Subject: Remotely operated hot tapping machine for deepwater gas lines

We maintain subsea gas pipelines and need to add branches to lines that stay in service, in water too deep for divers. Please design a hot tapping machine in a seabed intervention frame, complete with the isolation valve and the branch fitting that stay on the pipeline. We expect to order two a year. Our aim is a works cost under 1 million euros each.

The line is API 5L pipe, 711 mm outside (707 to 715) with a 20 mm wall, carrying natural gas. Rated depth is 3,000 m. Line and sea may differ by 100 bar either way. Nothing may be welded on the seabed. The hole must be at least 330 mm across and the cut-out piece, up to 17 kg, must come back with the machine. Afterwards we need a 16-inch Class 600 ring-joint flange (ASME B16.5) for the tie-in.

Rate the cutter for 3,500 N m and 100 kN of feed. The cut should take no more than 3 hours.

An ROV lands, connects and runs the machine. It gives 120 L/min of oil at 207 bar, test fluid at 110 bar, 24 V and an RS485 line. If oil or current fails, it must be able to withdraw the cutter with a 271 N m class 2 torque tool (ISO 13628-8).

The seabed is soft clay: allow 15 kPa on average. We can dredge 1 m deep around the pipe. Expect to land up to 100 mm off line, with the pipe 40 mm high or low and sloping by 1 degree.

Our deck bay is 6.6 by 4.1 m and 7.7 m high, and the crane takes 10 t in air. For service, the tapping unit must lift out of its frame on a 50 kN hook. Everything works in salt water and sits on deck between -10 and 45 °C.

**Design reasoning**

**What the pressure does**

At 3,000 m the sea stands at about 300 bar, so a 100 bar difference means at least 200 bar in the line. Anything dry must bear 300 bar; anything between line and sea must bear 100 bar both ways.

The boring bar enters the line through a seal. At 100 mm diameter, 100 bar pushes it out with 7,854 mm² × 10 MPa = 79 kN. Of the 100 kN feed, about 21 kN is left for cutting. The feed must therefore hold its place without oil.

**Finding 1.8 m of stroke under a 7.7 m roof**

The cutter must park above the valve, then reach through it. From there its teeth travel about 1,620 mm before the coupon is free. I choose a 1,829 mm stroke.

A feed screw standing above the bar would add roughly another stroke to the height: 6.9 + 1.8 = 8.7 m, which is too tall. The screw therefore runs inside the hollow bar. A keyed tube around both turns the bar while it slides.

A dry column of 400 mm diameter with a 10 mm wall would see 30 × 400 / 20 = 600 MPa, above S355's yield. I fill column and gearbox with gear oil at 0.5 bar over the sea. A reservoir and a compensator make up the 14 L that the bar displaces. The electronics stay dry, in an aluminium pod of 210 mm outside and 160 mm bore, with about 143 MPa at the bore.

**Turning the cutter**

A 63 cm³ gear motor drives a single-start worm and a 54-tooth bronze wheel. At 55% assumed efficiency, 3,500 N m needs 3,500 / (54 × 0.55) = 118 N m. The motor gives 190 N m at 207 bar, and about 147 with the 160 bar estimated to remain after hose losses. The hollow spindle stands in two 140 × 210 mm tapered rollers. Two long keys pass its torque to the bronze crosshead at about 8 MPa.

**Feeding 0.1 mm a turn**

A 90 mm cylinder could push 100 kN at 160 bar, but would need metering at 13 mL/min and would yield if oil leaked. A Tr65x10 screw has a 3 degree lead, so it locks itself. It needs about 100 kN × 0.030 m × 0.16 = 480 N m; its orbital motor gives 610.

For cutting, a dog clutch gears the screw to the spindle. Gears of 68/37 and 49/91 make the screw lag by 1.04%, which gives 0.104 mm a turn. A brass pin protects this train.

The bar is 42CrMo4, 100 mm with a 15 mm wall. Fully extended it holds the cutter's teeth 2.3 m below its bush. With a fixed root it would buckle at about 360 kN.

If power fails, a torque tool turns the screw through a 30-tooth pinion and 70 teeth on the clutch sleeve: 271 × 70 / 30 = 632 N m before losses. The full stroke takes 427 turns.

**Keeping gas and sea apart**

The bar passes a rod seal and a chevron packing. Gear oil at sea pressure fills the space between them through a barrier valve, so the packing stands behind the rod seal. The adapter pipe is 450 × 25 mm; at its spot faces the hoop stress is 10 × 450 / (2 × 23) = 98 MPa.

**Closing round a live pipe**

With no welding allowed, a hinged split clamp with rubber bands and side strips seals the hole. The pressure area is about 520 × 800 mm, so 100 bar parts the halves with 4.2 MN. Sixteen M48 bolts set to 540 kN give 8.6 MN.

The cylinder shuts the lower half with 104 kN × 0.105 m = 10.9 kN m; its estimated 0.79 t needs about 4.8. Wide open, at 83 degrees, the lever is still 64 mm, and 156 of the cylinder's 160 mm are used. Bolts and nuts are captive. Setting the bolts takes about 2,600 N m, far beyond the class 2 tool, so the ROV must also bring a stronger one, which reaches them from above. The brief names none, so the buyer is still to be asked for it.

**A frame that straddles**

A machine carried by the clamp alone would put its whole height and weight on the pipe. I put the tower on a lattice base with two mudmats. At 9 t, weighed in air, two mats of 3,660 × 1,130 mm press with 88 kN / 8.27 m² = 10.7 kPa. On the same basis, mats 800 mm wide would use up the whole 15 kPa.

The lower chords lie at the pipe's height, so they stop short of it. The inner top chords bridge the gap in bending and are 80 × 80 × 10 mm.

Tower and base are separate, because a single weldment couldn't follow the pipe. Four M36 jack screws set height and tilt; M20 screws in 50 mm holes allow 15 mm sideways.

**Making two a year**

The cost aim and this volume rule out casting patterns, dies and other special tooling. Frame members are S355 tube, sawn square or mitred, with bent arch struts. Square members have flood holes; small round ones are sealed. Plates are laser-, plasma- or flame-cut. Clamp shells are rolled, and their edges ground after welding.

The column's end rings are turned, welded to its tube, then ground in line, so welding can't spoil the bearing alignment. Gearbox walls are cut plate, with their worm bores ground after welding. Spindle, neck, lower body and cartridges are turned. Feed gears are hobbed and case-hardened. Crosshead, bushes and gland are turned from cast bronze tube. The manifold is milled aluminium.

I buy the valve with its actuator, the forged branch outlet, worm set, lead screw, motors, pump unit, bearings, seals and subsea sensors. Developing these for two machines would cost more than buying them.

**Oil, signals and hoses**

ROV oil drives a pump unit, which keeps the machine's own oil separate. A five-valve manifold feeds spindle, feed, clutch, ball valve and clamp. Hoses climb one tower post in rubber cushions; none follows the moving bar. Lines to valve and clamp end in plugs that the ROV draws before the frame leaves.

One board carries RS485, coil drivers and interlocks: the ball can shut only with the bar home.

**Building and servicing it**

The column goes onto the deck first, then the spindle works from above, gearbox, wheel, worm and lid. Lower body, adapter and cutter follow from below. A bolt through a plugged port locks the cutter on. For service, cutter, adapter and lower body come off below, because none of them passes the deck's 320 mm hole, and the unit lifts by its bail.

**Check against the brief**

- Pipe of 707 to 715 mm: the clamp's 720 mm rings clear the largest, and its 699 mm bands are squeezed 4 to 8 mm on average; sealing on both sizes is to be tested.
- Hole: met, 373 mm over the teeth against 330.
- Coupon: two wire catches hold it; retention to be tested.
- Cutter torque and feed: the motors suffice, with 118 of 147 N m and 480 of 610 N m; the rest of the load path is to be tested at full load.
- Cutting time: met. Pilot and cutter take 270 mm; 270 / 0.104 = 2,600 turns, or 130 minutes at 20 rpm, of the 180 allowed.
- Depth and 100 bar either way: pressure and leak tests to come.
- No seabed welding, and flange: met; the clamp is bolted, and the valve keeps the specified flange, 16-inch Class 600 with an R65 groove.
- Withdrawal without power: 632 N m before losses against 480; to be tested.
- Ground pressure: met, 10.7 kPa on average against 15, and 11.9 even at the crane's full 10 t.
- Dredging: met, 900 mm of the 1 m allowed. The open half hangs 1,198 mm below its hinge; with the pipe low and sloping it reaches 1,198 - 420 + 40 + 10 = 828 mm into the ground.
- Landing: off line, met. The guides catch the pipe from 150 mm aside, but the open half hangs below them, and at 80 degrees it would clear the pipe's flank by only 60 mm. The clamp therefore opens to 83 degrees: with its hinge 625 mm from the pipe's axis and its far edge 1,195 mm from the hinge, it clears 625 - 1,195 × cos 83° - 358 = 121 mm. Height and slope at their limits together need 40 + 11 = 51 mm at a jack screw, more than the 45 mm intended but within its 60 mm gap; to be tested.
- Deck bay: met, 5.96 × 3.66 × 6.92 m in 6.6 × 4.1 × 7.7 m.
- Crane: estimates run from 8 to 9 t; to be weighed with the deeper chords, against 10 t.
- Unit lift: missed until the eye is moved. Four M20 screws carry 12.5 kN each; to be proof-loaded. The unit's own weight must still be set against the 50 kN hook. The bail's eye lies 160 mm beside the column's axis, so the unit may hang out of plumb; its way out through the collar is to be tested. The eye must come over the unit's weighed centre of gravity, clear of the feed motor and of the torque tool's way down to the feed screw's pinion, with the bail's feet and screws worked out anew.
- ROV supply: oil not shown. The pump's 90 L/min at 207 bar is 75% of the ROV's oil power, so motor and pump together must be that efficient; this needs the maker's figures, and the pump unit's balance is to be tested. Test fluid, 24 V and RS485 connect at the panel.
- Salt water and temperature: paint and six anodes are to protect the steel; the anodes' electrical contact with tower and tapping unit, cold start and deck heat are to be tested.
- Cost: not costed; parts and shop hours must be summed against 1 million euros before release. Stock sections, cut plate and bought hydraulics serve it.

The weakest place is the base above the pipe. I estimate 180 MPa there at rest, so a landing at twice the weight, at 360 MPa, just exceeds the yield strength of 355 and misses a safe margin. The open arch causes this; landing speed must be controlled, to a limit not yet worked out. The inner top chords must also become deeper, worked out together with the arch to keep such a landing safely below yield; this adds weight on the crane.

The model that follows still has the offset eye and the 80 mm chords. Both hold up its release. The clamp also needs its pit, and its bolts must be parked and its grip screws eased before it can reopen.

design.py (build123d, millimetres) builds the pieces and their assembly, and ends with product, the parts list, where each made piece names the folder of its shop programs. Part 1 of 6:

FILE: design.py
"""Remote-controlled subsea hot tapping machine in its intervention frame, on an isolation valve and a split clamp."""

import math

from build123d import *


# Threads, fits and seals
PITCH = {3: 0.5, 5: 0.8, 6: 1, 8: 1.25, 10: 1.5, 12: 1.75, 16: 2, 20: 2.5, 24: 3, 36: 4}
CORE = {3: 2.5, 5: 4.2, 6: 5, 8: 6.8, 10: 8.5, 12: 10.2, 16: 14, 20: 17.5, 24: 21, 36: 32}
CLEAR = {3: 3.2, 6: 6.6, 8: 9, 10: 11, 12: 13.5, 16: 17.5, 20: 22, 36: 39}
SLIP, PRESS, SEAT_FIT, CUP_FIT = 0.1, 0.08, 0.02, 0.04
CORD, GROOVE_DEPTH, GROOVE_WIDTH = 4, 3, 5.5
LEAD_IN = (2, 3.5)  # the cone by which an O-ring enters its bore: across and along
FINE, SPOT_FACE = 1.5, (9, 1)  # every port has the fine thread of ISO 9974, and a machined face for its seal: so much wider than the thread, and so deep
WELD_LAND, BUTT_BEVEL = 2, 30  # seams that hold the line's pressure are welded through, from this root face; they are drawn unfilled
FACE_STOCK = 0.5  # ground off a plate's face
COLD_CORNER, HOT_CORNER, HOT_WALL = 2, 1.5, 8  # outside radius of hollow sections, in walls; from that wall on they are hot-finished
FLOOD_D, FLOOD_AT = 11, 120  # holes near both ends let the sea into each square member, which depth would crush

# Base: sections are (width, height, wall)
MAT_LENGTH, MAT_WIDTH, MAT_T, MAT_Y = 3660, 1130, 8, 2415
SKIRT_H, SKIRT_T = 65, 10  # as deep as the shut clamp reaches under the pipe, so that the whole stands on a deck
MAT_TOP = SKIRT_H + MAT_T
LEG, CHORD, CORNER_CHORD, TIE, BRACE = (100, 100, 5), (80, 80, 5), (60, 80, 4), (60, 60, 4), (40, 3)
HEAVY_CHORD, ARCH = (80, 80, 10), (60, 60, 8)  # these bridge the pipe by bending; a landing at twice the weight takes them to yield
INNER_X, OUTER_X, LEG_Y, CORNER_Y = 860, 1580, 2370, 1970
MAT_RIB_X = (0, -INNER_X, INNER_X, -OUTER_X, OUTER_X, (SKIRT_T - MAT_LENGTH) / 2, (MAT_LENGTH - SKIRT_T) / 2)  # in the middle, under every leg and at the ends
BASE_TOP, LEG_TOP, LOW_RAIL_Z = 1150, 1200, 200
BAY = OUTER_X - INNER_X - CHORD[0]  # clear width and height between chords
BASE_LOW = BASE_TOP - CHORD[1] - BAY
STUB_Y, NODE_Y, TWIN_TIE_Y = 860, 1430, (750, 880)
CHORD_END_Y, ARCH_FOOT, ARCH_BEND, ARCH_TAIL = STUB_Y - CHORD[0] / 2, 130, 180, 40
CORNER_ANGLE, ARCH_ANGLE, BRACE_ANGLE, BRACE_OFFSET = 33, 15, 32, 60
STUB_TOP, STUB_RAIL_Z = 1950, (1600, 1890)
CAP_T, CONE_D, CONE_H = 10, 80, 200
SEAT_Z, SEAT_T, SEAT_GUSSET_W = 1570, 30, 220
SEAT_REACH, JACK_AT, SEAT_BOLT_OFFSETS = 160, (-110, 0), [(-110, -105), (-110, 105)]  # from the post's centre
JACK_GAP, JACK_LENGTH, TOWER_SCREW, FLOAT_HOLE, FOOT_WASHER = 60, 150, (20, 180), 50, (90, 12)  # the tower is set to the pipe: 45 up or down, 1.5 degrees of tilt and 15 aside
ANODE, ANODE_X, ANODE_SCREWS = (400, 60, 50), 400, 360

# Tower
POST, SLEEVE, RAIL, RUNG, STAY = (110, 110, 5), (120, 120, 5), (90, 90, 5), (80, 80, 8), (80, 60, 4)
POST_X, POST_Y, TOWER_TOP, RAIL_Z = 750, 720, 6550, 6495
POST_Z = SEAT_Z + JACK_GAP + SEAT_T
RUNG_Z, SLEEVE_Z, SLEEVE_H = (1750, 3180, 4770), 6200, 90
EYE_W, EYE_H, EYE_T, EYE_HOLE, POST_CAP_T = 100, 105, 25, 45, 20
BEAM, BEAM_Y, BEAM_TOP, DECK_T, DECK_HOLE = (80, 80, 10), 260, RUNG_Z[1] + RUNG[1] / 2, 25, 320
DECK_Z = BEAM_TOP + DECK_T
COLLAR_T, COLLAR_W, COLLAR_FLAT, COLLAR_BORE, COLLAR_MOUTH, COLLAR_THROAT = 60, 32, 255, 420, 110, 100  # it is open to the front by that angle, and clears the column by 10
COLLAR_SCREW, COLLAR_SCREW_ANGLES = (20, 70), (25, 155, 205, 335)  # set against the column where it stands, once it is bolted to the deck
TRAY_T, TRAY_SIZE, PACK_X, PACK_Y = 12, (280, 820), -660, 40
TRAY_Z = BEAM_TOP + TRAY_T
PANEL_X, PANEL_Z, PANEL_W, PANEL_H, PANEL_T, PANEL_LIP, PANEL_BEND = 860, 2990, 1510, 780, 8, 60, 15
PANEL_SCREW_Z, BOSS_D = 300, 40
GAUGE_D, GAUGE_PITCH, GAUGE_UP, GAUGE_PCD = 130, 280, 270, 152
STAB_AT, STAB_D, STAB_PCD, SOCKET_AT, SOCKET_D = (480, -230), 90, 120, (480, -60), 36
GRAB_D, GRAB_LENGTH, GRAB_H, GRAB_BEND, GRAB_Y, TOP_GRAB_Y = 20, 520, 100, 40, 640, 380  # ISO 13628-8 handle, in the nearest bar
RISER_Y, RISER_X, RISER_D = 620, (-520, -480, -440, -405, -378, -350, -325, -300), (7, 25, 25, 20, 20, 10, 10, 10)
GUIDE_Z, GUIDE_T, GUIDE_SLOT = (4200, 5500), 10, 40

# Pipe and clamp; the clamp's own origin is on the pipe's axis
PIPE_D, PIPE_WALL, PIPE_LENGTH, TAP_D = 711, 20, 4400, 376
PIPE_Z = SKIRT_H + PIPE_D / 2  # pipe and mudmats lie on the same seabed
SHELL_R, SHELL_T, CLAMP_LENGTH = 380, 40, 1100
SHELL_OUT = SHELL_R + SHELL_T
SHELL_WINDOW, WINDOW_ANGLE = 390, 32  # the round opening under the branch: its length, and half its angle
SIDE_BAR_Y, SIDE_BAR_T, CLAMP_BOLT_Y, CLAMP_BOLT_PITCH, CLAMP_BOLTS, CLAMP_HOLE = 570, 100, 460, 130, 8, 50
CLAMP_THREAD, CLAMP_BOLT_LENGTH, CLAMP_THREAD_L, CLAMP_WAIST, DOG_POINT = (48, 3), 360, 80, 44, (40, 20)  # set to 540 kN by 2600 N m; 100 bar raises that to 625 of the 1100 at yield
CLAMP_FLATS, CLAMP_HEAD_H, CLAMP_HEAD_CONE, CLAMP_NUT_H = 75, 30, (45, 20), 48  # the cone leads the torque tool's socket on
BOLT_SLEEVE, PARKING_THREAD, PARKING_LIFT = (80, 100), 30, 270  # each bolt waits in a thread in its sleeve; the sleeve lifts its head to where a tool of 154 has room, and takes the next one's reaction
CAGE_T, CAGE_BEND, CAGE_W, CAGE_GAP, CAGE_H, CAGE_SLOT, CAGE_HOLE = 6, 10, 80, 76, 68, (24, CLAMP_NUT_H + 0.5), 44  # two corners of each nut float in the slots of its cage
GUSSET_T, GUSSET_H, GUSSET_X = 25, 280, [k * CLAMP_BOLT_PITCH for k in (-3, -1, 1, 3)]
COPE_D = 16  # frees a plate's inside corner from the side bar's edge
FENDER_Y, FENDER_TOP, FENDER_SLOPE, FENDER_WINDOW = (530, 800), 700, 140, ((640, 760), (120, 545))  # two of them keep the frame's cross beam off the cylinder as the frame is lifted away
FENDER_ANODE = (580, 420)  # these two anodes stay on the pipeline with valve and clamp
GRIP_RING_R, GRIP_RING_T = (360, 450), 50  # clears API 5L pipe of 707 to 715
GRIP_SCREW, GRIP_ANGLES = (24, 110), (45, 135)  # from above, cup points at 50 kN each bite the pipe, bond the two and draw the lower rings' lands up to it
SEAT_RING_R, SEAT_RING_T, LAND_W, LAND_APART = (GRIP_RING_R[0], 410), 40, 60, 60  # the lands centre the clamp on the pipe: their width, and the angle between them
PIPE_GUIDE_T, PIPE_GUIDE_TOP, PIPE_GUIDE_TIP, PIPE_GUIDE_W = 25, 170, (510, -300), 60  # four of them lead the clamp onto the pipe from 150 aside
SEAL_X, SEAL_W, SEAL_SQUEEZE, SEAL_ROOM, RETAINER_T = 244, 32, 6, 48, 20  # each band lies between two retainers, close beside the branch: 100 bar puts 4.2 MN on the bolts
STRIP_Y, STRIP_W, STRIP_BEND, STRIP_GROOVE, SEAL_PROUD = 399, 12, 12, (18, 16), 4  # the strips lie in grooves in the shells' edges
BRANCH_D, BRANCH_SHOULDER, BRANCH_NECK = 600, 520, 470
BRACKET_X, BRACKET_T, BRACKET_Y, BRACKET_TOP, BRACKET_STAB_Z, BRACKET_SOCKET_Z = -440, 20, (175, 345), 1065, 885, 1015  # where the machine's lines part from valve and clamp; the ROV reaches in over the base's chords
BRACKET_MID = sum(BRACKET_Y) / 2
HINGE_Y, HINGE_X, LUG_T, LUG_R, LUG_GAP, PIN_D, CLEVIS_R = 625, 360, 40, 45, 1, 40, 35
PIN_GRIP, PIN_END_PLAY, CLIP_GROOVE = 2 * LUG_T + LUG_GAP, 1, (37.5, 1.85)  # DIN 471, 40 x 1.75
HORN_PIN, HORN_Y, TAIL_PIN, TAIL_HEEL, CLAMP_STROKE = (730, 495), (525, 640), (730, -60), (510, -160), 160
CLAMP_OPEN = 83  # the open half hangs 121 clear of the pipe's flank, in a pit that is dredged 900 deep between the mudmats

# Valve and adapter: ASME B16.5 flange, 16-inch Class 600, with ring gasket R65
FLANGE_D, FLANGE_T, FLANGE_PCD, FLANGE_STUDS, STUD_D, STUD_LENGTH, STUD_IN = 686, 76, 603, 20, 38.1, 185, 55
RING_D, RING_W, RING_H, RING_FLAT, RING_FLANK, RING_GROOVE, FLANGE_GAP, FLANGE_HUB = 470, 11.1, 16, 7.7, 23, (11.9, 8), 6, 134
VALVE_Z = 1090
VALVE_H, VALVE_D, VALVE_BORE, BALL_D, BALL_UP, VALVE_STEM_D = 1030, 660, 387, 580, 430, 80
FLANGE_Z = VALVE_Z + VALVE_H + FLANGE_GAP
GUIDE_STUDS, GUIDE_STUD_NOSE = (4, 9), (32, 100, 60)  # two studs lead the flange in from 16 aside: diameter, length and point
ADAPTER_D, ADAPTER_WALL, ADAPTER_CAP_D, ADAPTER_CAP_T = 450, 25, 520, 60 - FACE_STOCK
ADAPTER_PORT_R, ADAPTER_PORT_ANGLES = 190, (0, 45, 90, 180)  # bleed, test and relief valve, and the drill pressure

# Column
LOWER_Z = 2820
ADAPTER_CAP_Z = LOWER_Z - ADAPTER_CAP_T
LOWER_H, LOWER_WAIST, LOWER_BORE, LOWER_SPIGOT, SPIGOT_H = DECK_Z - LOWER_Z, 220, 110, 200, 20
LOWER_FOOT, LOWER_HEAD = (330, 45), (300, 35)  # flanges: diameter, thickness
GLAND_ROOM, GLAND_FLOOR, PACKING_D, PACKING_H, GLAND_GAP, GLAND_T, GUIDE_BUSH_H = 176, 70, 125, 45, 4, 16, 115
GUIDE_BUSH_Z, BUSH_CLIP_GROOVE, BUSH_CLIP_T = -9, (129, 4.15), 4  # a circlip DIN 472 125x4 holds the bush against the sea's pressure
BUSH_CLIP_W, BUSH_CLIP_GAP, BUSH_CLIP_LUG = (10, 5), 24, (10, 4, 59, 17)  # its width at the back and at the ends; its lugs: diameter, hole for the pliers, radius and angle
BUSH_SEAL, BUSH_SEAL_Z = PACKING_D + 4 * GROOVE_DEPTH - 2 * CORD, GUIDE_BUSH_Z + 22  # an O-ring in the bore shuts the way round the bush
WIPER, ROD_SEAL = (108, 5, 6.5, 10), (112, 8, 9, 35)  # in the guide bush: diameter, width, the groove's width and its height
JUNK_RING_H, LANTERN_PORT = 12, (200, 90)  # gear oil at the sea's pressure fills the room between rod seal and packing: height and angle of its port
PACKING_LIP = 0.9  # how far the free rings stand into bar and bore
GLAND_Z = DECK_Z + SPIGOT_H - GLAND_FLOOR
PACKING_Z = GLAND_Z - 60
BODY_D, BODY_WALL, BODY_RING_T, BODY_TOP, BODY_MOUTH = 400, 10, 60, 5630, 250
BODY_SEAT_D, BODY_SPIGOT_H, FOOT_JOURNAL = BODY_D - 2 * BODY_WALL + 0.8, 12, 130
HEAD_Z = 5930
NECK_D, NECK_FLANGE_T, NECK_SPIGOT, NECK_BORE = 300, 35, 235, 190
RESERVOIR_AT, RESERVOIR_D, RESERVOIR_Z, RESERVOIR_FLANGE = (60, 345), 250, (3340, 4890), (294, 12)
BAND, BAND_Z, STRAP_Z = (50, 0.8), 3730, (4120, 5110)
CAMERA_Z, BODY_PORT_ANGLES, PROXIMITY_Z, PROXIMITY_ANGLE, PROXIMITY_GAP = 3352, (0, 180, 315), 2515, 180, 4  # camera, reservoir hose and drain; the switch senses the cutter's shell
PORT_BOSS, BOSS_THREAD, BOSS_SUNK = (50, 25), 24, 2  # the bosses lie flush, so that the body passes its collar
RETAINER_Z, RETAINER_ANGLE, RETAINER_BOLT, RETAINER_HOLE, RETAINER_RELIEF = 2586, 90, (20, 130), 20.5, (82, 23)  # the cross bolt through holder, nose and shank shears at 350 kN; feed and line pull 215
ACCESS_THREAD = (36, 2)  # the plugged port in the adapter through which that bolt goes in

# Head
HEAD_X, HEAD_Y, HEAD_H, WALL_T = 300, (-350, 330), 400, 25
FLOOR_T = LID_T = 30 - 2 * FACE_STOCK
LID_CORNER, LID_SCREW_IN, LID_SEAL_IN, LID_SEAL_R, BONDED_SEAL = 8, 10, 20, 8, (16.7, 24, 1.5)
LID_Z = HEAD_Z + HEAD_H
LID_TOP = LID_Z + LID_T
BAIL_X, BAIL_T, BAIL_W, BAIL_H, BAIL_EYE, BAIL_WINDOW = -180, 40, 520, 560, (130, 380), (170, 150)  # it lifts the machine out of its frame; the whole is lifted by the tower's four eyes
BAIL_LUG, BAIL_SCREW_X, BAIL_SEAL = (130, 100, 50), 40, (20.7, 28, 1.5)  # two M20 screws at each end of the bail lead its load into the head's walls
MOTOR_PILOT, MOTOR_FLANGE, MOTOR_FLANGE_T, MOTOR_SHAFT, MOTOR_SHAFT_L, MOTOR_KEY = 100, 160, 18, 32, 58, (10, 8)
STOOL_H, STOOL_FLANGE, STOOL_SPIGOT, CYLINDER_SPIGOT = 78, (214, 18), 125, 60
BUCKET_BORE, BUCKET_D, BUCKET_RIM, FEED_BUCKET_RIM, BUCKET_DEPTH, BUCKET_FLOOR = 154, 180, 243, 196, 150, 80
BUCKET_SLOT, SQUARE, SQUARE_DOWN = (32, 82), 17.5, 101  # ISO 13628-8 class 2: its 271 N m give 6600 N m at the spindle, or 127 kN of feed
COMPENSATOR_AT, LID_CAMERA_AT, JUNCTION_AT, FILL_AT = (-20, -302), (-45, -285), (-245, -220), (200, -60)
CLUTCH_AT, CLUTCH_ROD_D, CLUTCH_BODY, CLUTCH_FLANGE = (0, -168), 36, (70, 150), (110, 16)
PICKUP_AT, CASE_VENT_AT = (-72, 210), (-215, 120)
OVERRIDE_THREAD, OVERRIDE_CORE = 21, 24  # the override housing's screw holes lie outside its seal, so they stay blind in the lid

# Drive: worm, wheel, spindle and drive tube
WORM_MODULE, WORM_D, WHEEL_TEETH, WHEEL_FACE, WHEEL_TIP, WORM_BACKLASH = 6, 75, 54, 60, 341, 0.5
WORM_HELIX = math.asin(WORM_MODULE / WORM_D)
WORM_LEAD = math.pi * WORM_MODULE / math.cos(WORM_HELIX)
WHEEL_D = WORM_MODULE * WHEEL_TEETH / math.cos(WORM_HELIX)
WORM_Y, WORM_Z, WORM_CUT, WORM_SHANK, WORM_SHOULDER, WORM_STUB, WORM_END = -200, 6075, 66, 59, 200, 232, 284
WORM_BEARING, SPINDLE_BEARING, THRUST_BEARING = (50, 110, 29), (140, 210, 45), (45, 73, 20)
CARTRIDGE_D, CARTRIDGE_FLANGE, CARTRIDGE_OUT, SHIM_T = 140, (200, 22), 45, 1  # the shims are chosen for 0.05 to 0.1 of end play in the worm's bearings
CARTRIDGE_X = HEAD_X + SHIM_T
COUPLING_D, COUPLING_L, COUPLING_SCREW_Z = 60, 100, 80
FEED_COUPLING_L, COUPLING_SHIM = 96, (32.2, 45, 4)  # DIN 988 rings are stacked under the coupling, from 2 to 6, to leave it 0.5 below the motor shaft's shoulder
STEM_D, STEM_L, STEM_SQUARE_L, STEM_PIN_AT, STEM_SEAL = 55, 243, 42, 26, (55, 72, 8)
HUB_Z, HUB_H, HUB_BORE, WHEEL_BORE, HUB_KEY, HUB_KEY_Z, WHEEL_DOWEL_IN = 5990, 150, 130, 220, (32, 18, 100), 65, 17
WHEEL_Z, SPINDLE_TOP = WORM_Z - WHEEL_FACE / 2, HUB_Z + HUB_H
HUB_FLANGE, HUB_PROUD, WHEEL_SHIM = (292, 25), 1, 2.5  # the tube gear clamps the hub; the shim is chosen, from 0.2 to 4.8, to bring the wheel within 0.1 of the worm's height
SPINDLE_Z, SPINDLE_BORE, SPINDLE_SPIGOT, SPINDLE_DOWEL, NUT_ROOM = 5600, 75, 50, (20, 35), (88, 76)
TUBE_D, TUBE_WALL, TUBE_Z, TUBE_FOOT_H = 180, 10, 3400, 85
TUBE_BORE = TUBE_D - 2 * TUBE_WALL + 0.8  # honed
FOOT_BORE, FOOT_END, FOOT_WINDOW = 104, DECK_Z + SPIGOT_H + 5, 40  # the foot runs in the body's lower ring, and the camera sees the bar through it
LONG_KEY, LONG_KEY_Z, KEY_SCREWS, KEY_SCREW_PITCH = (25, 16, 2060), 3487, 8, 280
KEY_DOWEL, VENT_D, VENT_ANGLES, VENT_Z = (12, 24), 14, (90, 270), 95  # two dowels between each two key screws; the vents let oil into and out of the hollow bar
KEY_BACK = math.sqrt(TUBE_BORE**2 - LONG_KEY[0] ** 2) / 2

# Feed: bar, screw, gears and clutch
STROKE, BAR_D, BAR_WALL, BAR_Z = 1829, 100, 15, 2660
NOSE_SEAT = (BAR_D - 2 * BAR_WALL + 0.6, 32)  # the nose's spigot centres it in this ground seat, and backs its weld
CROSSHEAD_Z, CROSSHEAD_H, CROSSHEAD_SOCKET, CROSSHEAD_PIN_Z, CROSSHEAD_PIN = 5315, 200, 120, 55, (20, 40)
CROSSHEAD_WAY = (LONG_KEY[0] + 0.6, KEY_BACK - LONG_KEY[1] - 0.5)  # width, and the floor's distance from the axis
SCREW_D, SCREW_LEAD, SCREW_Z, SCREW_COLLAR = 65, 10, 3580, (72, 20)  # Tr65x10 locks itself at 3 degrees, and takes 480 N m for 100 kN
NUT_D, NUT_IN, NUT_LENGTH, NUT_FLANGE = 85, 70, 180, (122, 20)  # 5.9 MPa on its flanks at 100 kN
FEED_SPLINE, SPLINE_ROOM = (6, 26, 32, 6), 0.6  # ISO 14: splines, core, diameter and width
FEED_FACE, FEED_BACKLASH, FIRST_STAGE, SECOND_STAGE = 30, 0.25, (4, 68, 37), (3, 49, 91)  # module, driver, follower
LAY_Y, LAY_D, LAY_END, LAY_END_L, LAY_BUSH = FIRST_STAGE[0] * (FIRST_STAGE[1] + FIRST_STAGE[2]) / 2, 30, 25, 18, (30, 34, 26)
CLUSTER_HUB, CLUSTER_WAIST, SHEAR_PIN, SHEAR_PIN_Z = 60, 90, (8, 25), 48  # the brass pin shears at 355 N m, which is 137 kN of geared feed
CLUTCH_GEAR_Z, JOURNAL_D, GEAR_BUSH, BUSH_FLANGE_T, TUBE_GEAR_SPIGOT, THRUST_SEAT = 6206, 40, (40, 44, 30), 2, 10, 3
SCREW_SHOULDER, SCREW_STUB = SPINDLE_TOP - TUBE_GEAR_SPIGOT + THRUST_SEAT - THRUST_BEARING[2], 6325
UPPER_THRUST_Z = SPINDLE_TOP + FEED_FACE - THRUST_SEAT
THRUST_NUT_Z, THRUST_NUT, THRUST_NUT_H = UPPER_THRUST_Z + THRUST_BEARING[2], (THRUST_BEARING[0], 68), 16  # it passes over the journal, sets the bearings' end play and is locked by its screws
JOURNAL_Z = CLUTCH_GEAR_Z - BUSH_FLANGE_T - 0.2
DOGS, DOG_ANGLE, DOG_D, DOG_H, DOG_FREE, CLUTCH_TRAVEL = 3, 56, (70, 110), 14, 3, 16
SLEEVE_BODY, SLEEVE_GROOVE, SLEEVE_KEY, FORK_T = 50, (80, 21), (12, 8, 70), 20
DOG_SLEEVE_Z = CLUTCH_GEAR_Z + FEED_FACE + 2 * DOG_H + DOG_FREE
FORK_Z = DOG_SLEEVE_Z + (SLEEVE_BODY - FORK_T) / 2
OVERRIDE_STAGE, OVERRIDE_ANGLE, OVERRIDE_H = (4, 30, 70), 45, 102  # an ROV turns the screw by the dog sleeve's teeth: 427 turns draw the cutter back
OVERRIDE_R = OVERRIDE_STAGE[0] * (OVERRIDE_STAGE[1] + OVERRIDE_STAGE[2]) / 2
PINION_Z, PINION_FACE, OVERRIDE_BUSH_D, OVERRIDE_BUSH_SEAT, STEM_CLIP = 6290, 32, 70, 66, (52, 2.15, 72.3)  # DIN 471, 55 x 2: the groove, its width and its height over the lid

# Cutter
SPLINE, SPLINE_L, NOSE_COLLAR, NOSE_NECK, NOSE_SOCKET = (3, 24), 49, 30, 28, (40, 64)
HOLDER_H, HOLDER_D, HOLDER_FLANGE = 80, 130, (240, 20)
HOLDER_Z = BAR_Z - NOSE_COLLAR - HOLDER_H
NOSE_Z = BAR_Z - NOSE_COLLAR - NOSE_NECK - SPLINE_L
CUTTER_D, CUTTER_SHELL_D, CUTTER_WALL, CUTTER_H, CUTTER_BACK_T, BACK_SPIGOT, BACK_RIM = 373, 366, 8, 200, 20, 12, 4
CUTTER_TEETH, GULLET_ANGLE, GULLET_H, TIP_T, TIP_H, TIP_LEAD, TIP_RELIEF = 12, 10, 22, 8, 30, 1.2, 5
BACK_Z = HOLDER_Z - CUTTER_BACK_T
PILOT_D, PILOT_NECK, PILOT_SHANK, PILOT_NECK_Z, PILOT_HEAD_H, PILOT_POINT = 60, 40, 83, (-235, -300), 85, 18
TONGUE, PILOT_PIN, PILOT_PIN_Z = (20, 33), (12, 55), -17  # the shank's tongue drives the drill, and a cross pin keeps it
BLADE_T, BLADE_ROOT, BLADE_FILLET = 16, 50, 2
POINT_FACETS = ((30, 20), (40, 80))  # slope and skew of each lip's two facets: the first has 11 degrees of relief, and all four meet in a point
WEB_NOTCH, WEB_NOTCH_AT = (16, 20), (9, 5)  # thins the web to 4.6, and leads each lip in to the point
CATCH_WIRE, CATCH_R, CATCH_BEND, CATCH_LEG, CATCH_SLOT = 4, 21, 6, 36, (6, 6)
CATCH_X = (TONGUE[0] + CATCH_SLOT[0]) / 2
CATCH_Z = PILOT_NECK_Z[1] + CATCH_WIRE / 2 + 0.5

# Hydraulics and controls
PUMP_AT, PUMP_UP, PUMP_WHEEL, FILTER_AT, FILTER_PORT_Z = (-140, -450), 285, 460, [(400, 240), (560, 240)], 3400
GUARD_SIZE, GUARD_T, GUARD_BEND, GUARD_FOOT, GUARD_GAP, GUARD_HOLES, GUARD_HOLE_D, GUARD_HOLE_PITCH = (260, 720, 570), 3, 4, 40, 130, (4, 8), 30, 55
COOLER_X, COOLER, COOLER_PLATES = 655, (100, 460, 700), 5  # it hangs from the deck beams behind the panel
MANIFOLD, MANIFOLD_Y, STATION_Y = (120, 330, 120), -140, (-115, -65, 0, 65, 115)
CLUTCH_STATION, FEED_STATION, DRIVE_STATION, BALL_STATION, CLAMP_STATION = range(5)
SANDWICHES = (1, 0, 0, 1, 2)  # under each station's valve: a reducer for the clutch, a flow regulator for ball and clamp, and the clamp's counterbalance valve
VALVE_SCREWS = [(-21.5, -15.5), (19, -16.25), (19, 16.25), (-21.5, 15.5)]  # ISO 4401-03, from the middle of its ports
VALVE_PORTS = [(-8.75, 0), (8.75, 0), (0, -10.4), (0, 10.4)]  # A, B, P and T, from above
DRIVE_VALVE_SCREWS, DRIVE_VALVE_PORTS = [(-27, -23), (27, -23), (27, 23), (-27, 23)], [(-10.3, 1.6), (10.3, 1.6), (0, 16.7), (-23.8, -9.5)]  # ISO 4401-05
VALVE_GRIP, VALVE_TOP, SANDWICH_H, DRIVE_VALVE_GRIP, MAIN_STAGE_H = 42, 78, 40, 35, 86
PORT_D, DRIVE_PORT_D, GALLERY_D, PORT_THREAD, DRIVE_THREAD, PORT_DEPTH = 7, 11, 14.5, 16, 24, 14
PRESSURE_GALLERY, TANK_GALLERY, A_Z, B_Z, SENSING_Y = (18, 42, 35), (-22, 42, 90), 64, 99, 5  # a gallery: x, z and the y of its inlet, which lies on the nearer side
POD_Y, POD_D, POD_BORE, POD_END_T, POD_H, POD_CAP_SPIGOT = 270, 210, 160, 40, 140, 16
BOARD_D, BOARD_T, BOARD_UP, BULKHEADS, BULKHEAD_PCD, BULKHEAD_H = 152, 1.6, 10, 12, 120, 36

UP, DOWN = (Align.CENTER, Align.CENTER, Align.MIN), (Align.CENTER, Align.CENTER, Align.MAX)
FLIP, SIDES = Rot(180, 0, 0), (-1, 1)
CORNERS = [(sx, sy) for sx in SIDES for sy in SIDES]


def polar(r, degrees):
    return r * math.cos(math.radians(degrees)), r * math.sin(math.radians(degrees))


def ring(pcd, count, start=0):
    return [polar(pcd / 2, start + 360 * k / count) for k in range(count)]


def on(points, z, way=1):
    """Places on a face at height z that looks up (1) or down (-1)."""
    return [Pos(x, y, z) if way > 0 else Pos(x, y, z) * FLIP for x, y in points]


def facing(point, normal, x=None):
    return Plane(point, x_dir=x, z_dir=normal).location


def radial(r, z, angles):
    return [facing((*polar(r, a), z), (*polar(1, a), 0), (0, 0, 1)) for a in angles]


# Hole patterns, each shared by the pieces that it joins
DECK_SCREWS, LOWER_HEAD_SCREWS, LOWER_FOOT_SCREWS = ring(362, 6), ring(262, 8, 22.5), ring(280, 8, 22.5)
GLAND_SCREWS, NECK_SCREWS, FLOOR_SCREWS, FLOOR_DOWELS = ring(152, 6), ring(355, 8, 22.5), ring(268, 8, 22.5), ring(268, 1)
MOTOR_SCREWS, CARTRIDGE_SCREWS, STOOL_SCREWS, CYLINDER_SCREWS = ring(132, 4, 45), ring(180, 8, 22.5), ring(190, 6), ring(118, 4, 45)
WHEEL_SCREWS, WHEEL_DOWELS, TUBE_GEAR_SCREWS, NUT_SCREWS, HOLDER_SCREWS = ring(262, 12, 15), ring(262, 1), ring(102, 6, 30), ring(104, 6, 30), ring(190, 6)
POD_CAP_SCREWS, BOARD_SCREWS, BULKHEAD_AT = ring(186, 6), ring(84, 4, 45), ring(BULKHEAD_PCD, BULKHEADS)
POD_SCREWS = [(5 + 35 * sx, 68 * sy) for sx, sy in CORNERS]
MANIFOLD_SCREWS = [(45 * sx, 153 * sy) for sx, sy in CORNERS]
COOLER_SCREWS = [(30 * sx, BEAM_Y * sy) for sx, sy in CORNERS]
ADAPTER_PORTS, OVERRIDE_AT = [polar(ADAPTER_PORT_R, a) for a in ADAPTER_PORT_ANGLES], polar(OVERRIDE_R, OVERRIDE_ANGLE)
GUARD_SCREWS = [(90 * sx, (GUARD_SIZE[1] / 2 + 24) * sy) for sx, sy in CORNERS]
PUMP_SCREWS = [(150 * sx, 170 * sy) for sx, sy in CORNERS]
FILTER_SCREWS, JUNCTION_SCREWS, LID_CAMERA_SCREWS = ring(130, 2), [(-5, 65), (35, 65)], ring(76, 2)
RESERVOIR_ANGLE = math.degrees(math.atan2(RESERVOIR_AT[1], RESERVOIR_AT[0]))
RESERVOIR_SCREWS, CLUTCH_GEAR_HOLES = ring(276, 3, 80), ring(190, 6)
PANEL_SCREWS = [(POST_Y * sx, PANEL_SCREW_Z * sy) for sx, sy in CORNERS]
GAUGES = [(k * GAUGE_PITCH, GAUGE_UP) for k in (-1, 0, 1)]
GAUGE_SCREWS, STAB_SCREWS = ring(GAUGE_PCD, 3, 90), ring(STAB_PCD, 4, 45)
HEAD_MID, HEAD_DEPTH = sum(HEAD_Y) / 2, HEAD_Y[1] - HEAD_Y[0]
SIDE_WALL_SCREWS = [95 * (k - 2.5) for k in range(6)]
END_WALL_SCREWS, LID_DOWEL_Y = [108 * (k - 3) for k in range(7)], 270
SCREW_LINE, SEAL_LINE = ((HEAD_X - inset, HEAD_DEPTH / 2 - inset) for inset in (LID_SCREW_IN, LID_SEAL_IN))
LID_SCREWS = [(x, HEAD_MID + s * SCREW_LINE[1]) for s in SIDES for x in SIDE_WALL_SCREWS] + [(s * SCREW_LINE[0], HEAD_MID + y) for s in SIDES for y in END_WALL_SCREWS]
WALL_HOLDS = [(HEAD_MID + sy * (HEAD_DEPTH - WALL_T) / 2, HEAD_H / 2 + sz * 120) for sy, sz in CORNERS]
LID_DOWELS = [(s * SCREW_LINE[0], HEAD_MID + LID_DOWEL_Y) for s in SIDES]
BAIL_LUGS = [(BAIL_X + BAIL_T / 2, HEAD_MID + s * (HEAD_DEPTH / 2 - WALL_T - BAIL_LUG[2] / 2)) for s in SIDES]
BAIL_SCREWS = [(x + s * BAIL_SCREW_X, y) for x, y in BAIL_LUGS for s in SIDES]
WALL_PORTS = [(PROXIMITY_Z, PROXIMITY_ANGLE, (BOSS_THREAD, FINE)), (RETAINER_Z, RETAINER_ANGLE, ACCESS_THREAD)]
CLAMP_BOLT_X = [CLAMP_BOLT_PITCH * (k - (CLAMP_BOLTS - 1) / 2) for k in range(CLAMP_BOLTS)]
KEY_SCREW_Z = [LONG_KEY[2] / 2 + KEY_SCREW_PITCH * (k - (KEY_SCREWS - 1) / 2) for k in range(KEY_SCREWS)]
KEY_DOWEL_Z = [z + KEY_SCREW_PITCH * k / 3 for z in KEY_SCREW_Z[:-1] for k in (1, 2)]
CROSSHEAD_PIN_ANGLES = FOOT_SCREW_ANGLES = SPINDLE_DOWEL_ANGLES = (45, 135, 225, 315)
SPINDLE_SCREW_ANGLES = FOOT_WINDOW_ANGLES = (0, 90, 180, 270)
TOOTH_ANGLES = [360 * (k + 0.5) / CUTTER_TEETH for k in range(CUTTER_TEETH)]


def shifted(points, by):
    return [(x + by[0], y + by[1]) for x, y in points]


def half_section(*points):
    """The sketch of a turned piece from (diameter, z) or (diameter, z, chamfer)."""
    plain, corners = [Vector(p[0] / 2, p[1]) for p in points], []
    for k, point in enumerate(points):
        neighbours = (plain[k - 1], plain[(k + 1) % len(plain)])
        corners += [plain[k] + (n - plain[k]).normalized() * point[2] for n in neighbours] if len(point) > 2 else [plain[k]]
    with BuildSketch(Plane.XZ) as sketch:
        Polygon(*corners, align=None)
    return sketch.sketch


def outline(*points, plane=Plane.XY):
    """The sketch of a plate from (x, y) or (x, y, radius), counter-clockwise."""
    with BuildSketch(plane) as sketch:
        Polygon(*(p[:2] for p in points), align=None)
        for x, y, r in (p for p in points if len(p) > 2):
            fillet(sketch.vertices().sort_by_distance((x, y, 0))[0], r)
    return sketch.sketch


def seal_groove(d, z):
    low, high, floor = z - GROOVE_WIDTH / 2, z + GROOVE_WIDTH / 2, d - 2 * GROOVE_DEPTH
    return (d - SLIP, low), (floor, low), (floor, high), (d - SLIP, high)


def lead_in(d, z, way):
    """The two corners of a bore's mouth at z, from the face inward; the bore runs up (1) or down (-1)."""
    return (d + 2 * LEAD_IN[0], z), (d, z + way * LEAD_IN[1])


def sealed_bore(d, mouth, end, at=(0, 0)):
    bore = half_section((0, mouth), *lead_in(d, mouth, math.copysign(1, end - mouth)), (d, end), (0, end))
    revolve(Pos(*at) * bore, Axis((*at, 0), (0, 0, 1)), mode=Mode.SUBTRACT)


def gear_outline(module, teeth, backlash):
    """Involute teeth of 20 degrees, one of them centred on +X."""
    pitch = module * teeth / 2
    base = pitch * math.cos(math.radians(20))
    root, tip, step = pitch - 1.25 * module, pitch + module, 360 / teeth
    involute = lambda r: math.tan(angle := math.acos(min(base / r, 1))) - angle
    half = lambda r: math.degrees((math.pi * pitch / teeth - backlash) / (2 * pitch) + involute(pitch) - involute(r))
    radii = [root + (tip - root) * k / 4 for k in range(5)]
    edges = []
    for a in (k * step for k in range(teeth)):
        edges += [Edge.make_spline([Vector(*polar(r, a - half(r))) for r in radii]),
                  Edge.make_three_point_arc(polar(tip, a - half(tip)), polar(tip, a), polar(tip, a + half(tip))),
                  Edge.make_spline([Vector(*polar(r, a + half(r))) for r in radii[::-1]]),
                  Edge.make_three_point_arc(polar(root, a + half(root)), polar(root, a + step / 2), polar(root, a + step - half(root)))]
    return Face(Wire(edges))


def spline_outline():
    """The corners of the holder's inner spline: straight flanks that clear the bar's teeth."""
    module, teeth = SPLINE
    flank = [(module * (teeth / 2 - 1), 5.3), (module * teeth / 2, 4.0), (module * (teeth / 2 + 1.15), 1.7)]
    return [polar(r, 360 * k / teeth + way * a) for k in range(teeth) for way in SIDES for r, a in flank[::-way]]


def drilled(places, d, depth):
    with Locations(*places):
        Cylinder(d / 2, depth, align=DOWN, mode=Mode.SUBTRACT)


def tapped(places, d, depth, through=False, core_depth=None):
    drilled(places, d, depth)
    if not through:
        drilled(places, CORE[d], core_depth or depth + 3 * PITCH[d])


def ported(places, bore, depth, spot=0, thread=PORT_THREAD):
    """A port under a spot face of that depth, with its passage."""
    if spot:
        drilled(places, thread + SPOT_FACE[0], spot)
    drilled(places, thread, spot + PORT_DEPTH)
    drilled(places, thread - FINE, spot + PORT_DEPTH + 3 * FINE)
    drilled(places, bore, depth)


def drill_point(place, d, depth):
    with Locations(place * Pos(0, 0, -depth)):
        Cone(0, d / 2, 0.3 * d, align=DOWN, mode=Mode.SUBTRACT)


def disc(d, z0, z1, at=(0, 0), mode=Mode.ADD):
    with Locations((*at, z0)):
        Cylinder(d / 2, z1 - z0, align=UP, mode=mode)


def block(x, y, z, mode=Mode.ADD):
    with Locations((sum(x) / 2, sum(y) / 2, z[0])):
        Box(x[1] - x[0], y[1] - y[0], z[1] - z[0], align=UP, mode=mode)


def keyway_top(bore, key):
    """How far a hub's keyway reaches from the axis, DIN 6885."""
    return round(bore / 2 + 0.41 * key[1], 1)


def key_floor(shaft, key):
    return shaft / 2 - round(0.62 * key[1])


def key_seat(shaft, key, z, length):
    """The sketch of a round-ended key seat on +X, on its floor."""
    with BuildSketch(Plane.YZ.offset(key_floor(shaft, key))) as sketch:
        with Locations((0, z)):
            SlotOverall(length, key[0], rotation=90)
    return sketch.sketch


def straight_spline(z, grow=0):
    """The section of a splined shaft, or with grow that of its sleeve's bore."""
    count, core, d, width = FEED_SPLINE
    with BuildSketch(Plane.XY.offset(z)) as sketch:
        with PolarLocations(0, count // 2, angular_range=180):
            Rectangle(d + grow, width if grow else width - SLIP)
        if not grow:
            Circle(d / 2, mode=Mode.INTERSECT)
        Circle((core if grow else core - SLIP) / 2)
    return sketch.sketch


def dog_outline(z):
    with BuildSketch(Plane.XY.offset(z)) as sketch:
        Circle(DOG_D[1] / 2)
        Circle(DOG_D[0] / 2, mode=Mode.SUBTRACT)
        with PolarLocations(0, DOGS):
            Polygon((0, 0), polar(DOG_D[1], DOG_ANGLE / 2), polar(DOG_D[1], 360 / DOGS - DOG_ANGLE / 2), align=None, mode=Mode.SUBTRACT)
    return sketch.sketch


def tube_corner(wall):
    return wall * (COLD_CORNER if wall < HOT_WALL else HOT_CORNER)


def tube_section(section, plane=Plane.XY):
    """Square (w, h, wall) or round (d, wall) tube."""
    with BuildSketch(plane) as sketch:
        if len(section) == 3:
            w, h, wall = section
            RectangleRounded(w, h, tube_corner(wall))
            RectangleRounded(w - 2 * wall, h - 2 * wall, tube_corner(wall) - wall, mode=Mode.SUBTRACT)
        else:
            Circle(section[0] / 2)
            Circle(section[0] / 2 - section[1], mode=Mode.SUBTRACT)
    return sketch.sketch


def member(section, length, mitre=0, flooded=True):
    """A sawn length of tube about its middle, with parallel ends. The small round tubes bear the depth sealed."""
    with BuildPart() as tube:
        extrude(tube_section(section), amount=length / 2 + (section[0] if mitre else 0), both=True)
        for end in SIDES if mitre else ():
            x, z = polar(end, 90 + mitre)
            split(bisect_by=Plane((0, 0, end * length / 2), z_dir=(x, 0, z)), keep=Keep.BOTTOM)
        if flooded and len(section) == 3:
            drilled([facing((0, section[1] / 2, end * (length / 2 - FLOOD_AT)), (0, 1, 0)) for end in SIDES], FLOOD_D, section[1])
    return tube.part


def slant(gap, degrees):
    return gap / math.cos(math.radians(degrees))


def rise(gap, degrees):
    return gap * math.tan(math.radians(degrees))


def sleeve(bore, d, length):
    with BuildPart() as part:
        disc(d, 0, length)
        disc(bore, 0, length, mode=Mode.SUBTRACT)
    return part.part


# ---------------------------------------------------------------- Base

def make_mudmat_plate():
    with BuildPart() as part:
        Box(MAT_LENGTH / 2, MAT_WIDTH, MAT_T, align=UP)  # two plates to a mat, to suit the cutting table
    return part.part


def make_mudmat_skirt():
    with BuildPart() as part:
        Box(SKIRT_T, SKIRT_H, MAT_LENGTH)
    return part.part


def make_mudmat_rib():
    with BuildPart() as part:
        Box(SKIRT_T, SKIRT_H, MAT_WIDTH - 2 * SKIRT_T)
    return part.part


def make_leg():
    return member(LEG, LEG_TOP - MAT_TOP)


def make_leg_cap():
    with BuildPart() as part:
        with BuildSketch():
            RectangleRounded(LEG[0], LEG[1], tube_corner(LEG[2]))
        extrude(amount=CAP_T)
    return part.part


def make_guide_cone():
    with BuildPart() as part:
        revolve(half_section((0, 0), (CONE_D, 0, 3), (CONE_D, CONE_H / 3), (20, CONE_H), (0, CONE_H)), Axis.Z)
    return part.part


def make_inner_top_chord():
    return member(HEAVY_CHORD, 2 * LEG_Y - LEG[1])


def make_outer_top_chord():
    return member(CHORD, 2 * CORNER_Y - LEG[1])


def make_inner_bottom_chord():
    return member(CHORD, LEG_Y - LEG[1] / 2 - CHORD_END_Y)


def make_outer_bottom_chord():
    return member(CHORD, CORNER_Y - LEG[1] / 2 - CHORD_END_Y)


def make_end_rail():
    return member(CHORD, 2 * INNER_X - LEG[0])


def make_cross_beam():
    with BuildPart() as part:
        add(member(RUNG, 2 * INNER_X - CHORD[0]))
        tapped([facing((0, -RUNG[1] / 2, s * ANODE_X + e * ANODE_SCREWS / 2), (0, -1, 0)) for s, e in CORNERS], 8, RUNG[2], through=True)
    return part.part


def make_corner_chord():
    return member(CORNER_CHORD, slant(OUTER_X - INNER_X - LEG[0], CORNER_ANGLE), CORNER_ANGLE)


def arch_slope():
    """The straight length between the arch strut's two bends."""
    return slant(BAY - ARCH[1] / 2 - ARCH_BEND - ARCH_TAIL, ARCH_ANGLE)


def make_arch_strut():
    with BuildPart() as part:
        with BuildLine() as path:
            foot = Line((0, 0), (ARCH_FOOT, 0))
            knee = JernArc(foot @ 1, foot % 1, ARCH_BEND, 90 - ARCH_ANGLE)
            slope = Line(knee @ 1, knee @ 1 + knee % 1 * arch_slope())
            neck = JernArc(slope @ 1, slope % 1, ARCH_BEND, ARCH_ANGLE)
            Line(neck @ 1, neck @ 1 + neck % 1 * ARCH_TAIL)
        sweep(tube_section(ARCH, Plane.YZ), path=path.wire())
        drilled(on([(ARCH_FOOT / 2, 0), tuple(slope @ 0.9)[:2]], ARCH[0] / 2), FLOOD_D, ARCH[0])
    return part.part


def make_inner_upright():
    return member(HEAVY_CHORD, BAY)


def make_square_tie():
    return member(TIE, BAY)


def make_round_tie():
    return member(BRACE, BAY)


def make_brace():
    return member(BRACE, slant(BAY, BRACE_ANGLE), BRACE_ANGLE)


def make_stub_post():
    return member(HEAVY_CHORD, STUB_TOP - BASE_TOP - CHORD[1] / 2)


def make_stub_rail():
    return member(TIE, 2 * STUB_Y - CHORD[1])


def make_tower_seat():
    with BuildPart() as part:
        inner, outer, back = INNER_X - POST_X - CHORD[0] / 2, INNER_X - POST_X + CHORD[0] / 2, STUB_Y - POST_Y - CHORD[1] / 2
        extrude(outline((-SEAT_REACH, -SEAT_REACH, 20), (outer, -SEAT_REACH, 10), (outer, back), (inner, back, 4), (inner, SEAT_REACH), (-SEAT_REACH, SEAT_REACH, 20)), amount=SEAT_T)
        tapped(on(SEAT_BOLT_OFFSETS, SEAT_T), 20, SEAT_T, through=True)
    return part.part


def make_seat_gusset():
    with BuildPart() as part:
        h = SEAT_Z - SEAT_T - BASE_TOP - CHORD[1] / 2
        extrude(outline((0, 0), (60, 0), (SEAT_GUSSET_W, h - 30), (SEAT_GUSSET_W, h), (0, h)), amount=SEAT_T)
    return part.part


def make_anode():
    with BuildPart() as part:
        Box(ANODE[0], ANODE[1], 6, align=UP)
        Box(ANODE[0] - 90, ANODE[1], ANODE[2], align=UP)
        drilled(on(ring(ANODE_SCREWS, 2), 6), CLEAR[8], 6)
    return part.part


# ---------------------------------------------------------------- Tower

def make_tower_foot():
    with BuildPart() as part:
        outer = POST[0] / 2 + 8
        extrude(outline((-SEAT_REACH, -SEAT_REACH, 20), (outer, -SEAT_REACH, 10), (outer, 70), (40, 95), (40, SEAT_REACH, 10), (-SEAT_REACH, SEAT_REACH, 20)), amount=SEAT_T)
        drilled(on(SEAT_BOLT_OFFSETS, SEAT_T), FLOAT_HOLE, SEAT_T)
        tapped(on([JACK_AT], SEAT_T), 36, SEAT_T, through=True)
    return part.part


def make_foot_washer():
    return sleeve(CLEAR[20], *FOOT_WASHER)


def make_tower_post():
    return member(POST, TOWER_TOP - POST_Z)


def make_post_sleeve():
    return member(SLEEVE, SLEEVE_H, flooded=False)


def make_post_cap():
    with BuildPart() as part:
        with BuildSketch():
            RectangleRounded(POST[0], POST[1], tube_corner(POST[2]))
        extrude(amount=POST_CAP_T)
    return part.part


def arch_outline(width, height):
    with BuildSketch() as sketch:
        Rectangle(width, height - width / 2, align=(Align.CENTER, Align.MIN))
        with Locations((0, height - width / 2)):
            Circle(width / 2)
    return sketch.sketch


def make_lifting_eye():
    with BuildPart() as part:
        extrude(arch_outline(EYE_W, EYE_H), amount=EYE_T)
        drilled(on([(0, EYE_H - EYE_W / 2)], EYE_T), EYE_HOLE, EYE_T)
    return part.part


def make_long_top_rail():
    return member(RAIL, 2 * POST_X - POST[0])


def make_short_top_rail():
    return member(RAIL, 2 * POST_Y - POST[1])


def make_rung():
    return member(RUNG, 2 * POST_Y - POST[1])


def make_deck_beam():
    with BuildPart() as part:
        add(member(BEAM, 2 * POST_X - RUNG[0]))
        tapped([facing((0, -BEAM[1] / 2, COOLER_X + x), (0, -1, 0)) for x, y in COOLER_SCREWS if y > 0], 10, BEAM[2], through=True)
    return part.part


def make_column_stay():
    return member(STAY, POST_X - RUNG[0] / 2 - COLLAR_FLAT)


def make_column_collar():
    with BuildPart() as part:
        with BuildSketch() as sketch:
            Circle(COLLAR_BORE / 2 + COLLAR_W)
            Rectangle(2 * COLLAR_FLAT, STAY[0] + 20)
            with Locations(RESERVOIR_AT):
                Circle(RESERVOIR_D / 2 + COLLAR_W)
            fillet(sketch.vertices().filter_by_position(Axis.Y, 100, 300), 40)
            Circle(COLLAR_BORE / 2, mode=Mode.SUBTRACT)
            with Locations(RESERVOIR_AT):
                Circle(RESERVOIR_D / 2 + 1.5, mode=Mode.SUBTRACT)
            Rectangle(math.hypot(*RESERVOIR_AT), COLLAR_THROAT, RESERVOIR_ANGLE, (Align.MIN, Align.CENTER), Mode.SUBTRACT)
            Polygon((0, 0), *(polar(2 * COLLAR_BORE, 270 + s * COLLAR_MOUTH / 2) for s in SIDES), align=None, mode=Mode.SUBTRACT)
        extrude(amount=COLLAR_T)
        tapped(on(shifted(RESERVOIR_SCREWS, RESERVOIR_AT), COLLAR_T), 8, 18)
        tapped(radial(COLLAR_BORE / 2 + COLLAR_W, COLLAR_T / 2, COLLAR_SCREW_ANGLES), COLLAR_SCREW[0], COLLAR_W + 1, through=True)
    return part.part


def make_deck():
    with BuildPart() as part:
        extrude(outline((-350, -650, 30), (60, -650, 30), (60, -310, 20), (260, -310, 30), (260, 170, 20), (650, 170, 20), (650, 310, 20),
                        (-260, 310, 30), (-260, -210, 20), (-350, -210, 20)), amount=DECK_T)
        drilled(on([(0, 0)], DECK_T), DECK_HOLE, DECK_T)
        drilled(on(DECK_SCREWS, DECK_T), CLEAR[16], DECK_T)
        tapped(on(shifted(PUMP_SCREWS, PUMP_AT), DECK_T), 12, DECK_T, through=True)
        tapped(on([p for at in FILTER_AT for p in shifted(FILTER_SCREWS, at)], DECK_T), 8, DECK_T, through=True)
    return part.part

def make_tray():
    with BuildPart() as part:
        with BuildSketch():
            RectangleRounded(*TRAY_SIZE, 15)
        extrude(amount=TRAY_T)
        tapped(on(GUARD_SCREWS + shifted(MANIFOLD_SCREWS, (0, MANIFOLD_Y - PACK_Y)), TRAY_T), 8, TRAY_T, through=True)
        drilled(on(shifted(POD_SCREWS, (0, POD_Y - PACK_Y)), TRAY_T), CLEAR[8], TRAY_T)
    return part.part


def riser_slot(width):
    with BuildSketch() as sketch:
        SlotCenterPoint(((RISER_X[0] + RISER_X[-1]) / 2, RISER_Y), (RISER_X[0], RISER_Y), width)
    return sketch.sketch


def make_hose_guide():
    with BuildPart() as part:
        x0, x1, y0, y1 = -POST_X + POST[0] / 2, RISER_X[-1] + 35, RISER_Y - 35, POST_Y + 40
        extrude(outline((x0, POST_Y - 40), (RISER_X[0] - 40, y0, 30), (x1, y0, 20), (x1, RISER_Y + 35, 20), (x0, y1)), amount=GUIDE_T)
        extrude(riser_slot(GUIDE_SLOT), amount=GUIDE_T, mode=Mode.SUBTRACT)
    return part.part


def make_hose_cushion():
    with BuildPart() as part:  # it is slit to each hole with a knife when it is fitted
        extrude(riser_slot(GUIDE_SLOT + 2), amount=GUIDE_T)
        for x, d in zip(RISER_X, RISER_D):
            drilled(on([(x, RISER_Y)], GUIDE_T), d + 1, GUIDE_T)
    return part.part


def make_panel_boss():
    with BuildPart() as part:
        h = PANEL_X - POST_X - POST[0] / 2
        revolve(half_section((0, 0), (BOSS_D, 0, 2), (BOSS_D, h, 1), (0, h)), Axis.Z)
        tapped(on([(0, 0)], h), 12, 24)
    return part.part


def bent_strip(points, thickness, radius, plane):
    """The section of a bent sheet about its middle line."""
    with BuildSketch(plane) as sketch:
        with BuildLine():
            FilletPolyline(*points, radius=radius + thickness / 2)
        trace(line_width=thickness)
    return sketch.sketch


def panel_holes():
    """(x, y, diameter) of the panel's plain holes."""
    return [*((*p, GAUGE_D + 1) for p in GAUGES), (*STAB_AT, STAB_D + 1), (*SOCKET_AT, SOCKET_D + 1), *((*p, CLEAR[12]) for p in PANEL_SCREWS)]


def make_rov_panel():
    with BuildPart() as part:
        y, z = (PANEL_H - PANEL_T) / 2, PANEL_T / 2
        extrude(bent_strip([(-y, PANEL_T - PANEL_LIP), (-y, z), (y, z), (y, PANEL_T - PANEL_LIP)], PANEL_T, PANEL_BEND, Plane.YZ), amount=PANEL_W / 2, both=True)
        for x, y, d in panel_holes():
            drilled(on([(x, y)], PANEL_T), d, PANEL_T)
        tapped(on([p for at in GAUGES for p in shifted(GAUGE_SCREWS, at)], PANEL_T), 6, PANEL_T, through=True)
        tapped(on(shifted(STAB_SCREWS, STAB_AT), PANEL_T), 8, PANEL_T, through=True)
    return part.part


def make_grab_bar():
    with BuildPart() as part:
        with BuildLine(Plane.XZ) as path:
            FilletPolyline((-GRAB_LENGTH / 2, 0), (-GRAB_LENGTH / 2, GRAB_H), (GRAB_LENGTH / 2, GRAB_H), (GRAB_LENGTH / 2, 0), radius=GRAB_BEND)
        with BuildSketch():
            with Locations((-GRAB_LENGTH / 2, 0)):
                Circle(GRAB_D / 2)
        sweep(path=path.line)
    return part.part


def make_pressure_gauge():
    with BuildPart() as part:
        revolve(half_section((0, -50), (GAUGE_D, -50, 5), (GAUGE_D, 0), (170, 0), (170, 6), (136, 6), (132, 14), (120, 14), (120, 4), (0, 4)), Axis.Z)
        disc(18, -70, -50)
        drilled(on(GAUGE_SCREWS, 6), CLEAR[6], 6)
    return part.part


def make_stab_receptacle():
    with BuildPart() as part:  # ISO 13628-8 multi-port stab, 43 bore
        revolve(half_section((43, -150), (STAB_D, -150, 3), (STAB_D, 0), (145, 0), (145, 12), (96, 12), (96, 30), (80, 30), (43, 0)), Axis.Z)
        drilled(on(STAB_SCREWS, 12), CLEAR[8], 12)
    return part.part


def make_stab_plug():
    with BuildPart() as part:
        revolve(half_section((0, -145), (42.8, -145, 6), (42.8, 30), (84, 30), (84, 40), (60, 40), (60, 120, 4), (GRAB_D, 120), (GRAB_D, 170), (0, 170)), Axis.Z)
        with Locations((0, 0, 170)):
            Cylinder(GRAB_D / 2 + 1, 130, rotation=(0, 90, 0))
    return part.part


def make_sensor_plug():
    with BuildPart() as part:
        revolve(half_section((0, 13), (29.8, 13, 2), (29.8, 40), (44, 40), (44, 100, 3), (GRAB_D, 100), (GRAB_D, 140), (0, 140)), Axis.Z)
        with Locations((0, 0, 140)):
            Cylinder(GRAB_D / 2 + 1, 100, rotation=(0, 90, 0))
    return part.part


def make_rov_socket():
    with BuildPart() as part:
        revolve(half_section((0, -60), (SOCKET_D, -60, 2), (SOCKET_D, 0), (56, 0), (56, 10), (44, 10), (44, 40), (30, 40), (30, 12), (0, 12)), Axis.Z)
    return part.part


def make_socket_nut():
    return hexagon_nut(SOCKET_D, 50, 10)


# ---------------------------------------------------------------- Pipe, clamp and valve

def make_pipeline():
    with BuildPart() as part:
        with BuildSketch(Plane.YZ):
            Circle(PIPE_D / 2)
            Circle(PIPE_D / 2 - PIPE_WALL, mode=Mode.SUBTRACT)
        extrude(amount=PIPE_LENGTH / 2, both=True)
        disc(TAP_D, 0, PIPE_D, mode=Mode.SUBTRACT)  # the pipe is drawn as tapped, without the coupon that the cutter takes out
    return part.part


def half_ring(inner, outer, plane):
    with BuildSketch(plane) as sketch:
        Circle(outer)
        Circle(inner, mode=Mode.SUBTRACT)
        Rectangle(2 * outer + 2, outer + 1, align=(Align.CENTER, Align.MAX), mode=Mode.SUBTRACT)
    return sketch.sketch


def strip_line(side):
    """The middle line of a side strip, from band to band."""
    return [(-SEAL_X, side * (SHELL_R - 10)), (-SEAL_X, side * STRIP_Y), (SEAL_X, side * STRIP_Y), (SEAL_X, side * (SHELL_R - 10))]


def make_lower_shell():
    with BuildPart() as part:
        width, depth = STRIP_GROOVE
        extrude(half_ring(SHELL_R, SHELL_OUT, Plane.YZ), amount=CLAMP_LENGTH / 2, both=True)
        for side in SIDES:
            extrude(bent_strip(strip_line(side), width, STRIP_BEND - width / 2, Plane.XY), amount=depth, dir=(0, 0, 1), mode=Mode.SUBTRACT)
    return part.part


def make_upper_shell():
    with BuildPart() as part:
        add(make_lower_shell())
        for z in (SHELL_R - 60, SHELL_OUT + 10):  # the window's edge is square to the plate all round
            with BuildSketch(Plane.XY.offset(z)):
                Ellipse(SHELL_WINDOW / 2, rise(z, WINDOW_ANGLE))
        loft(ruled=True, mode=Mode.SUBTRACT)
    return part.part


def make_side_bar():
    with BuildPart() as part:  # the holes of both halves are drilled through in one, with the welded halves pinned shut
        block((-CLAMP_LENGTH / 2, CLAMP_LENGTH / 2), (SHELL_OUT, SIDE_BAR_Y), (0, SIDE_BAR_T))
        drilled(on([(x, CLAMP_BOLT_Y) for x in CLAMP_BOLT_X], SIDE_BAR_T), CLAMP_HOLE, SIDE_BAR_T)
    return part.part


def make_bolt_sleeve():
    with BuildPart() as part:
        (d, h), thread = BOLT_SLEEVE, CLAMP_THREAD[0]
        revolve(half_section((CLAMP_HOLE, 0), (d, 0, 2), (d, h, 1), (thread, h), (thread, h - PARKING_THREAD), (CLAMP_HOLE, h - PARKING_THREAD - 1)), Axis.Z)
    return part.part


def make_nut_cage():
    with BuildPart() as part:
        x, z, (width, depth) = (CAGE_GAP + CAGE_T) / 2, CAGE_H - CAGE_T / 2, CAGE_SLOT
        extrude(bent_strip([(-x, 0), (-x, z), (x, z), (x, 0)], CAGE_T, CAGE_BEND, Plane.XZ), amount=CAGE_W / 2, both=True)
        drilled(on([(0, 0)], CAGE_H), CAGE_HOLE, CAGE_T)
        block((-CAGE_GAP, CAGE_GAP), (-width / 2, width / 2), (0, depth), Mode.SUBTRACT)
    return part.part


def make_grip_ring():
    with BuildPart() as part:
        extrude(half_ring(*GRIP_RING_R, Plane.XY), amount=GRIP_RING_T)
        tapped(radial(GRIP_RING_R[1], GRIP_RING_T / 2, GRIP_ANGLES), GRIP_SCREW[0], GRIP_RING_R[1] - GRIP_RING_R[0] + 1, through=True)
    return part.part


def make_seat_ring():
    with BuildPart() as part:
        extrude(half_ring(*SEAT_RING_R, Plane.XY), amount=SEAT_RING_T)
        with PolarLocations(PIPE_D / 2, 2, 90 - LAND_APART / 2, 2 * LAND_APART):
            Box(SHELL_R - PIPE_D / 2, LAND_W, SEAT_RING_T, align=(Align.MIN, Align.CENTER, Align.MIN))
    return part.part


def make_pipe_guide():
    with BuildPart() as part:
        (inner, outer), (y, z) = GRIP_RING_R, PIPE_GUIDE_TIP
        extrude(outline((inner, -40, 60), (y, z, 10), (y + PIPE_GUIDE_W, z, 20), (outer + 30, 0, 60), (inner + 50, PIPE_GUIDE_TOP, 10), (inner, PIPE_GUIDE_TOP, 10)), amount=PIPE_GUIDE_T)
    return part.part


def gusset_root():
    """The corners of a gusset towards the shell; beside the bolts it stays under their heads."""
    return (CLAMP_BOLT_Y - 65, SIDE_BAR_T + BOLT_SLEEVE[1]), (325, GUSSET_H), (250, GUSSET_H), (250, SIDE_BAR_T)
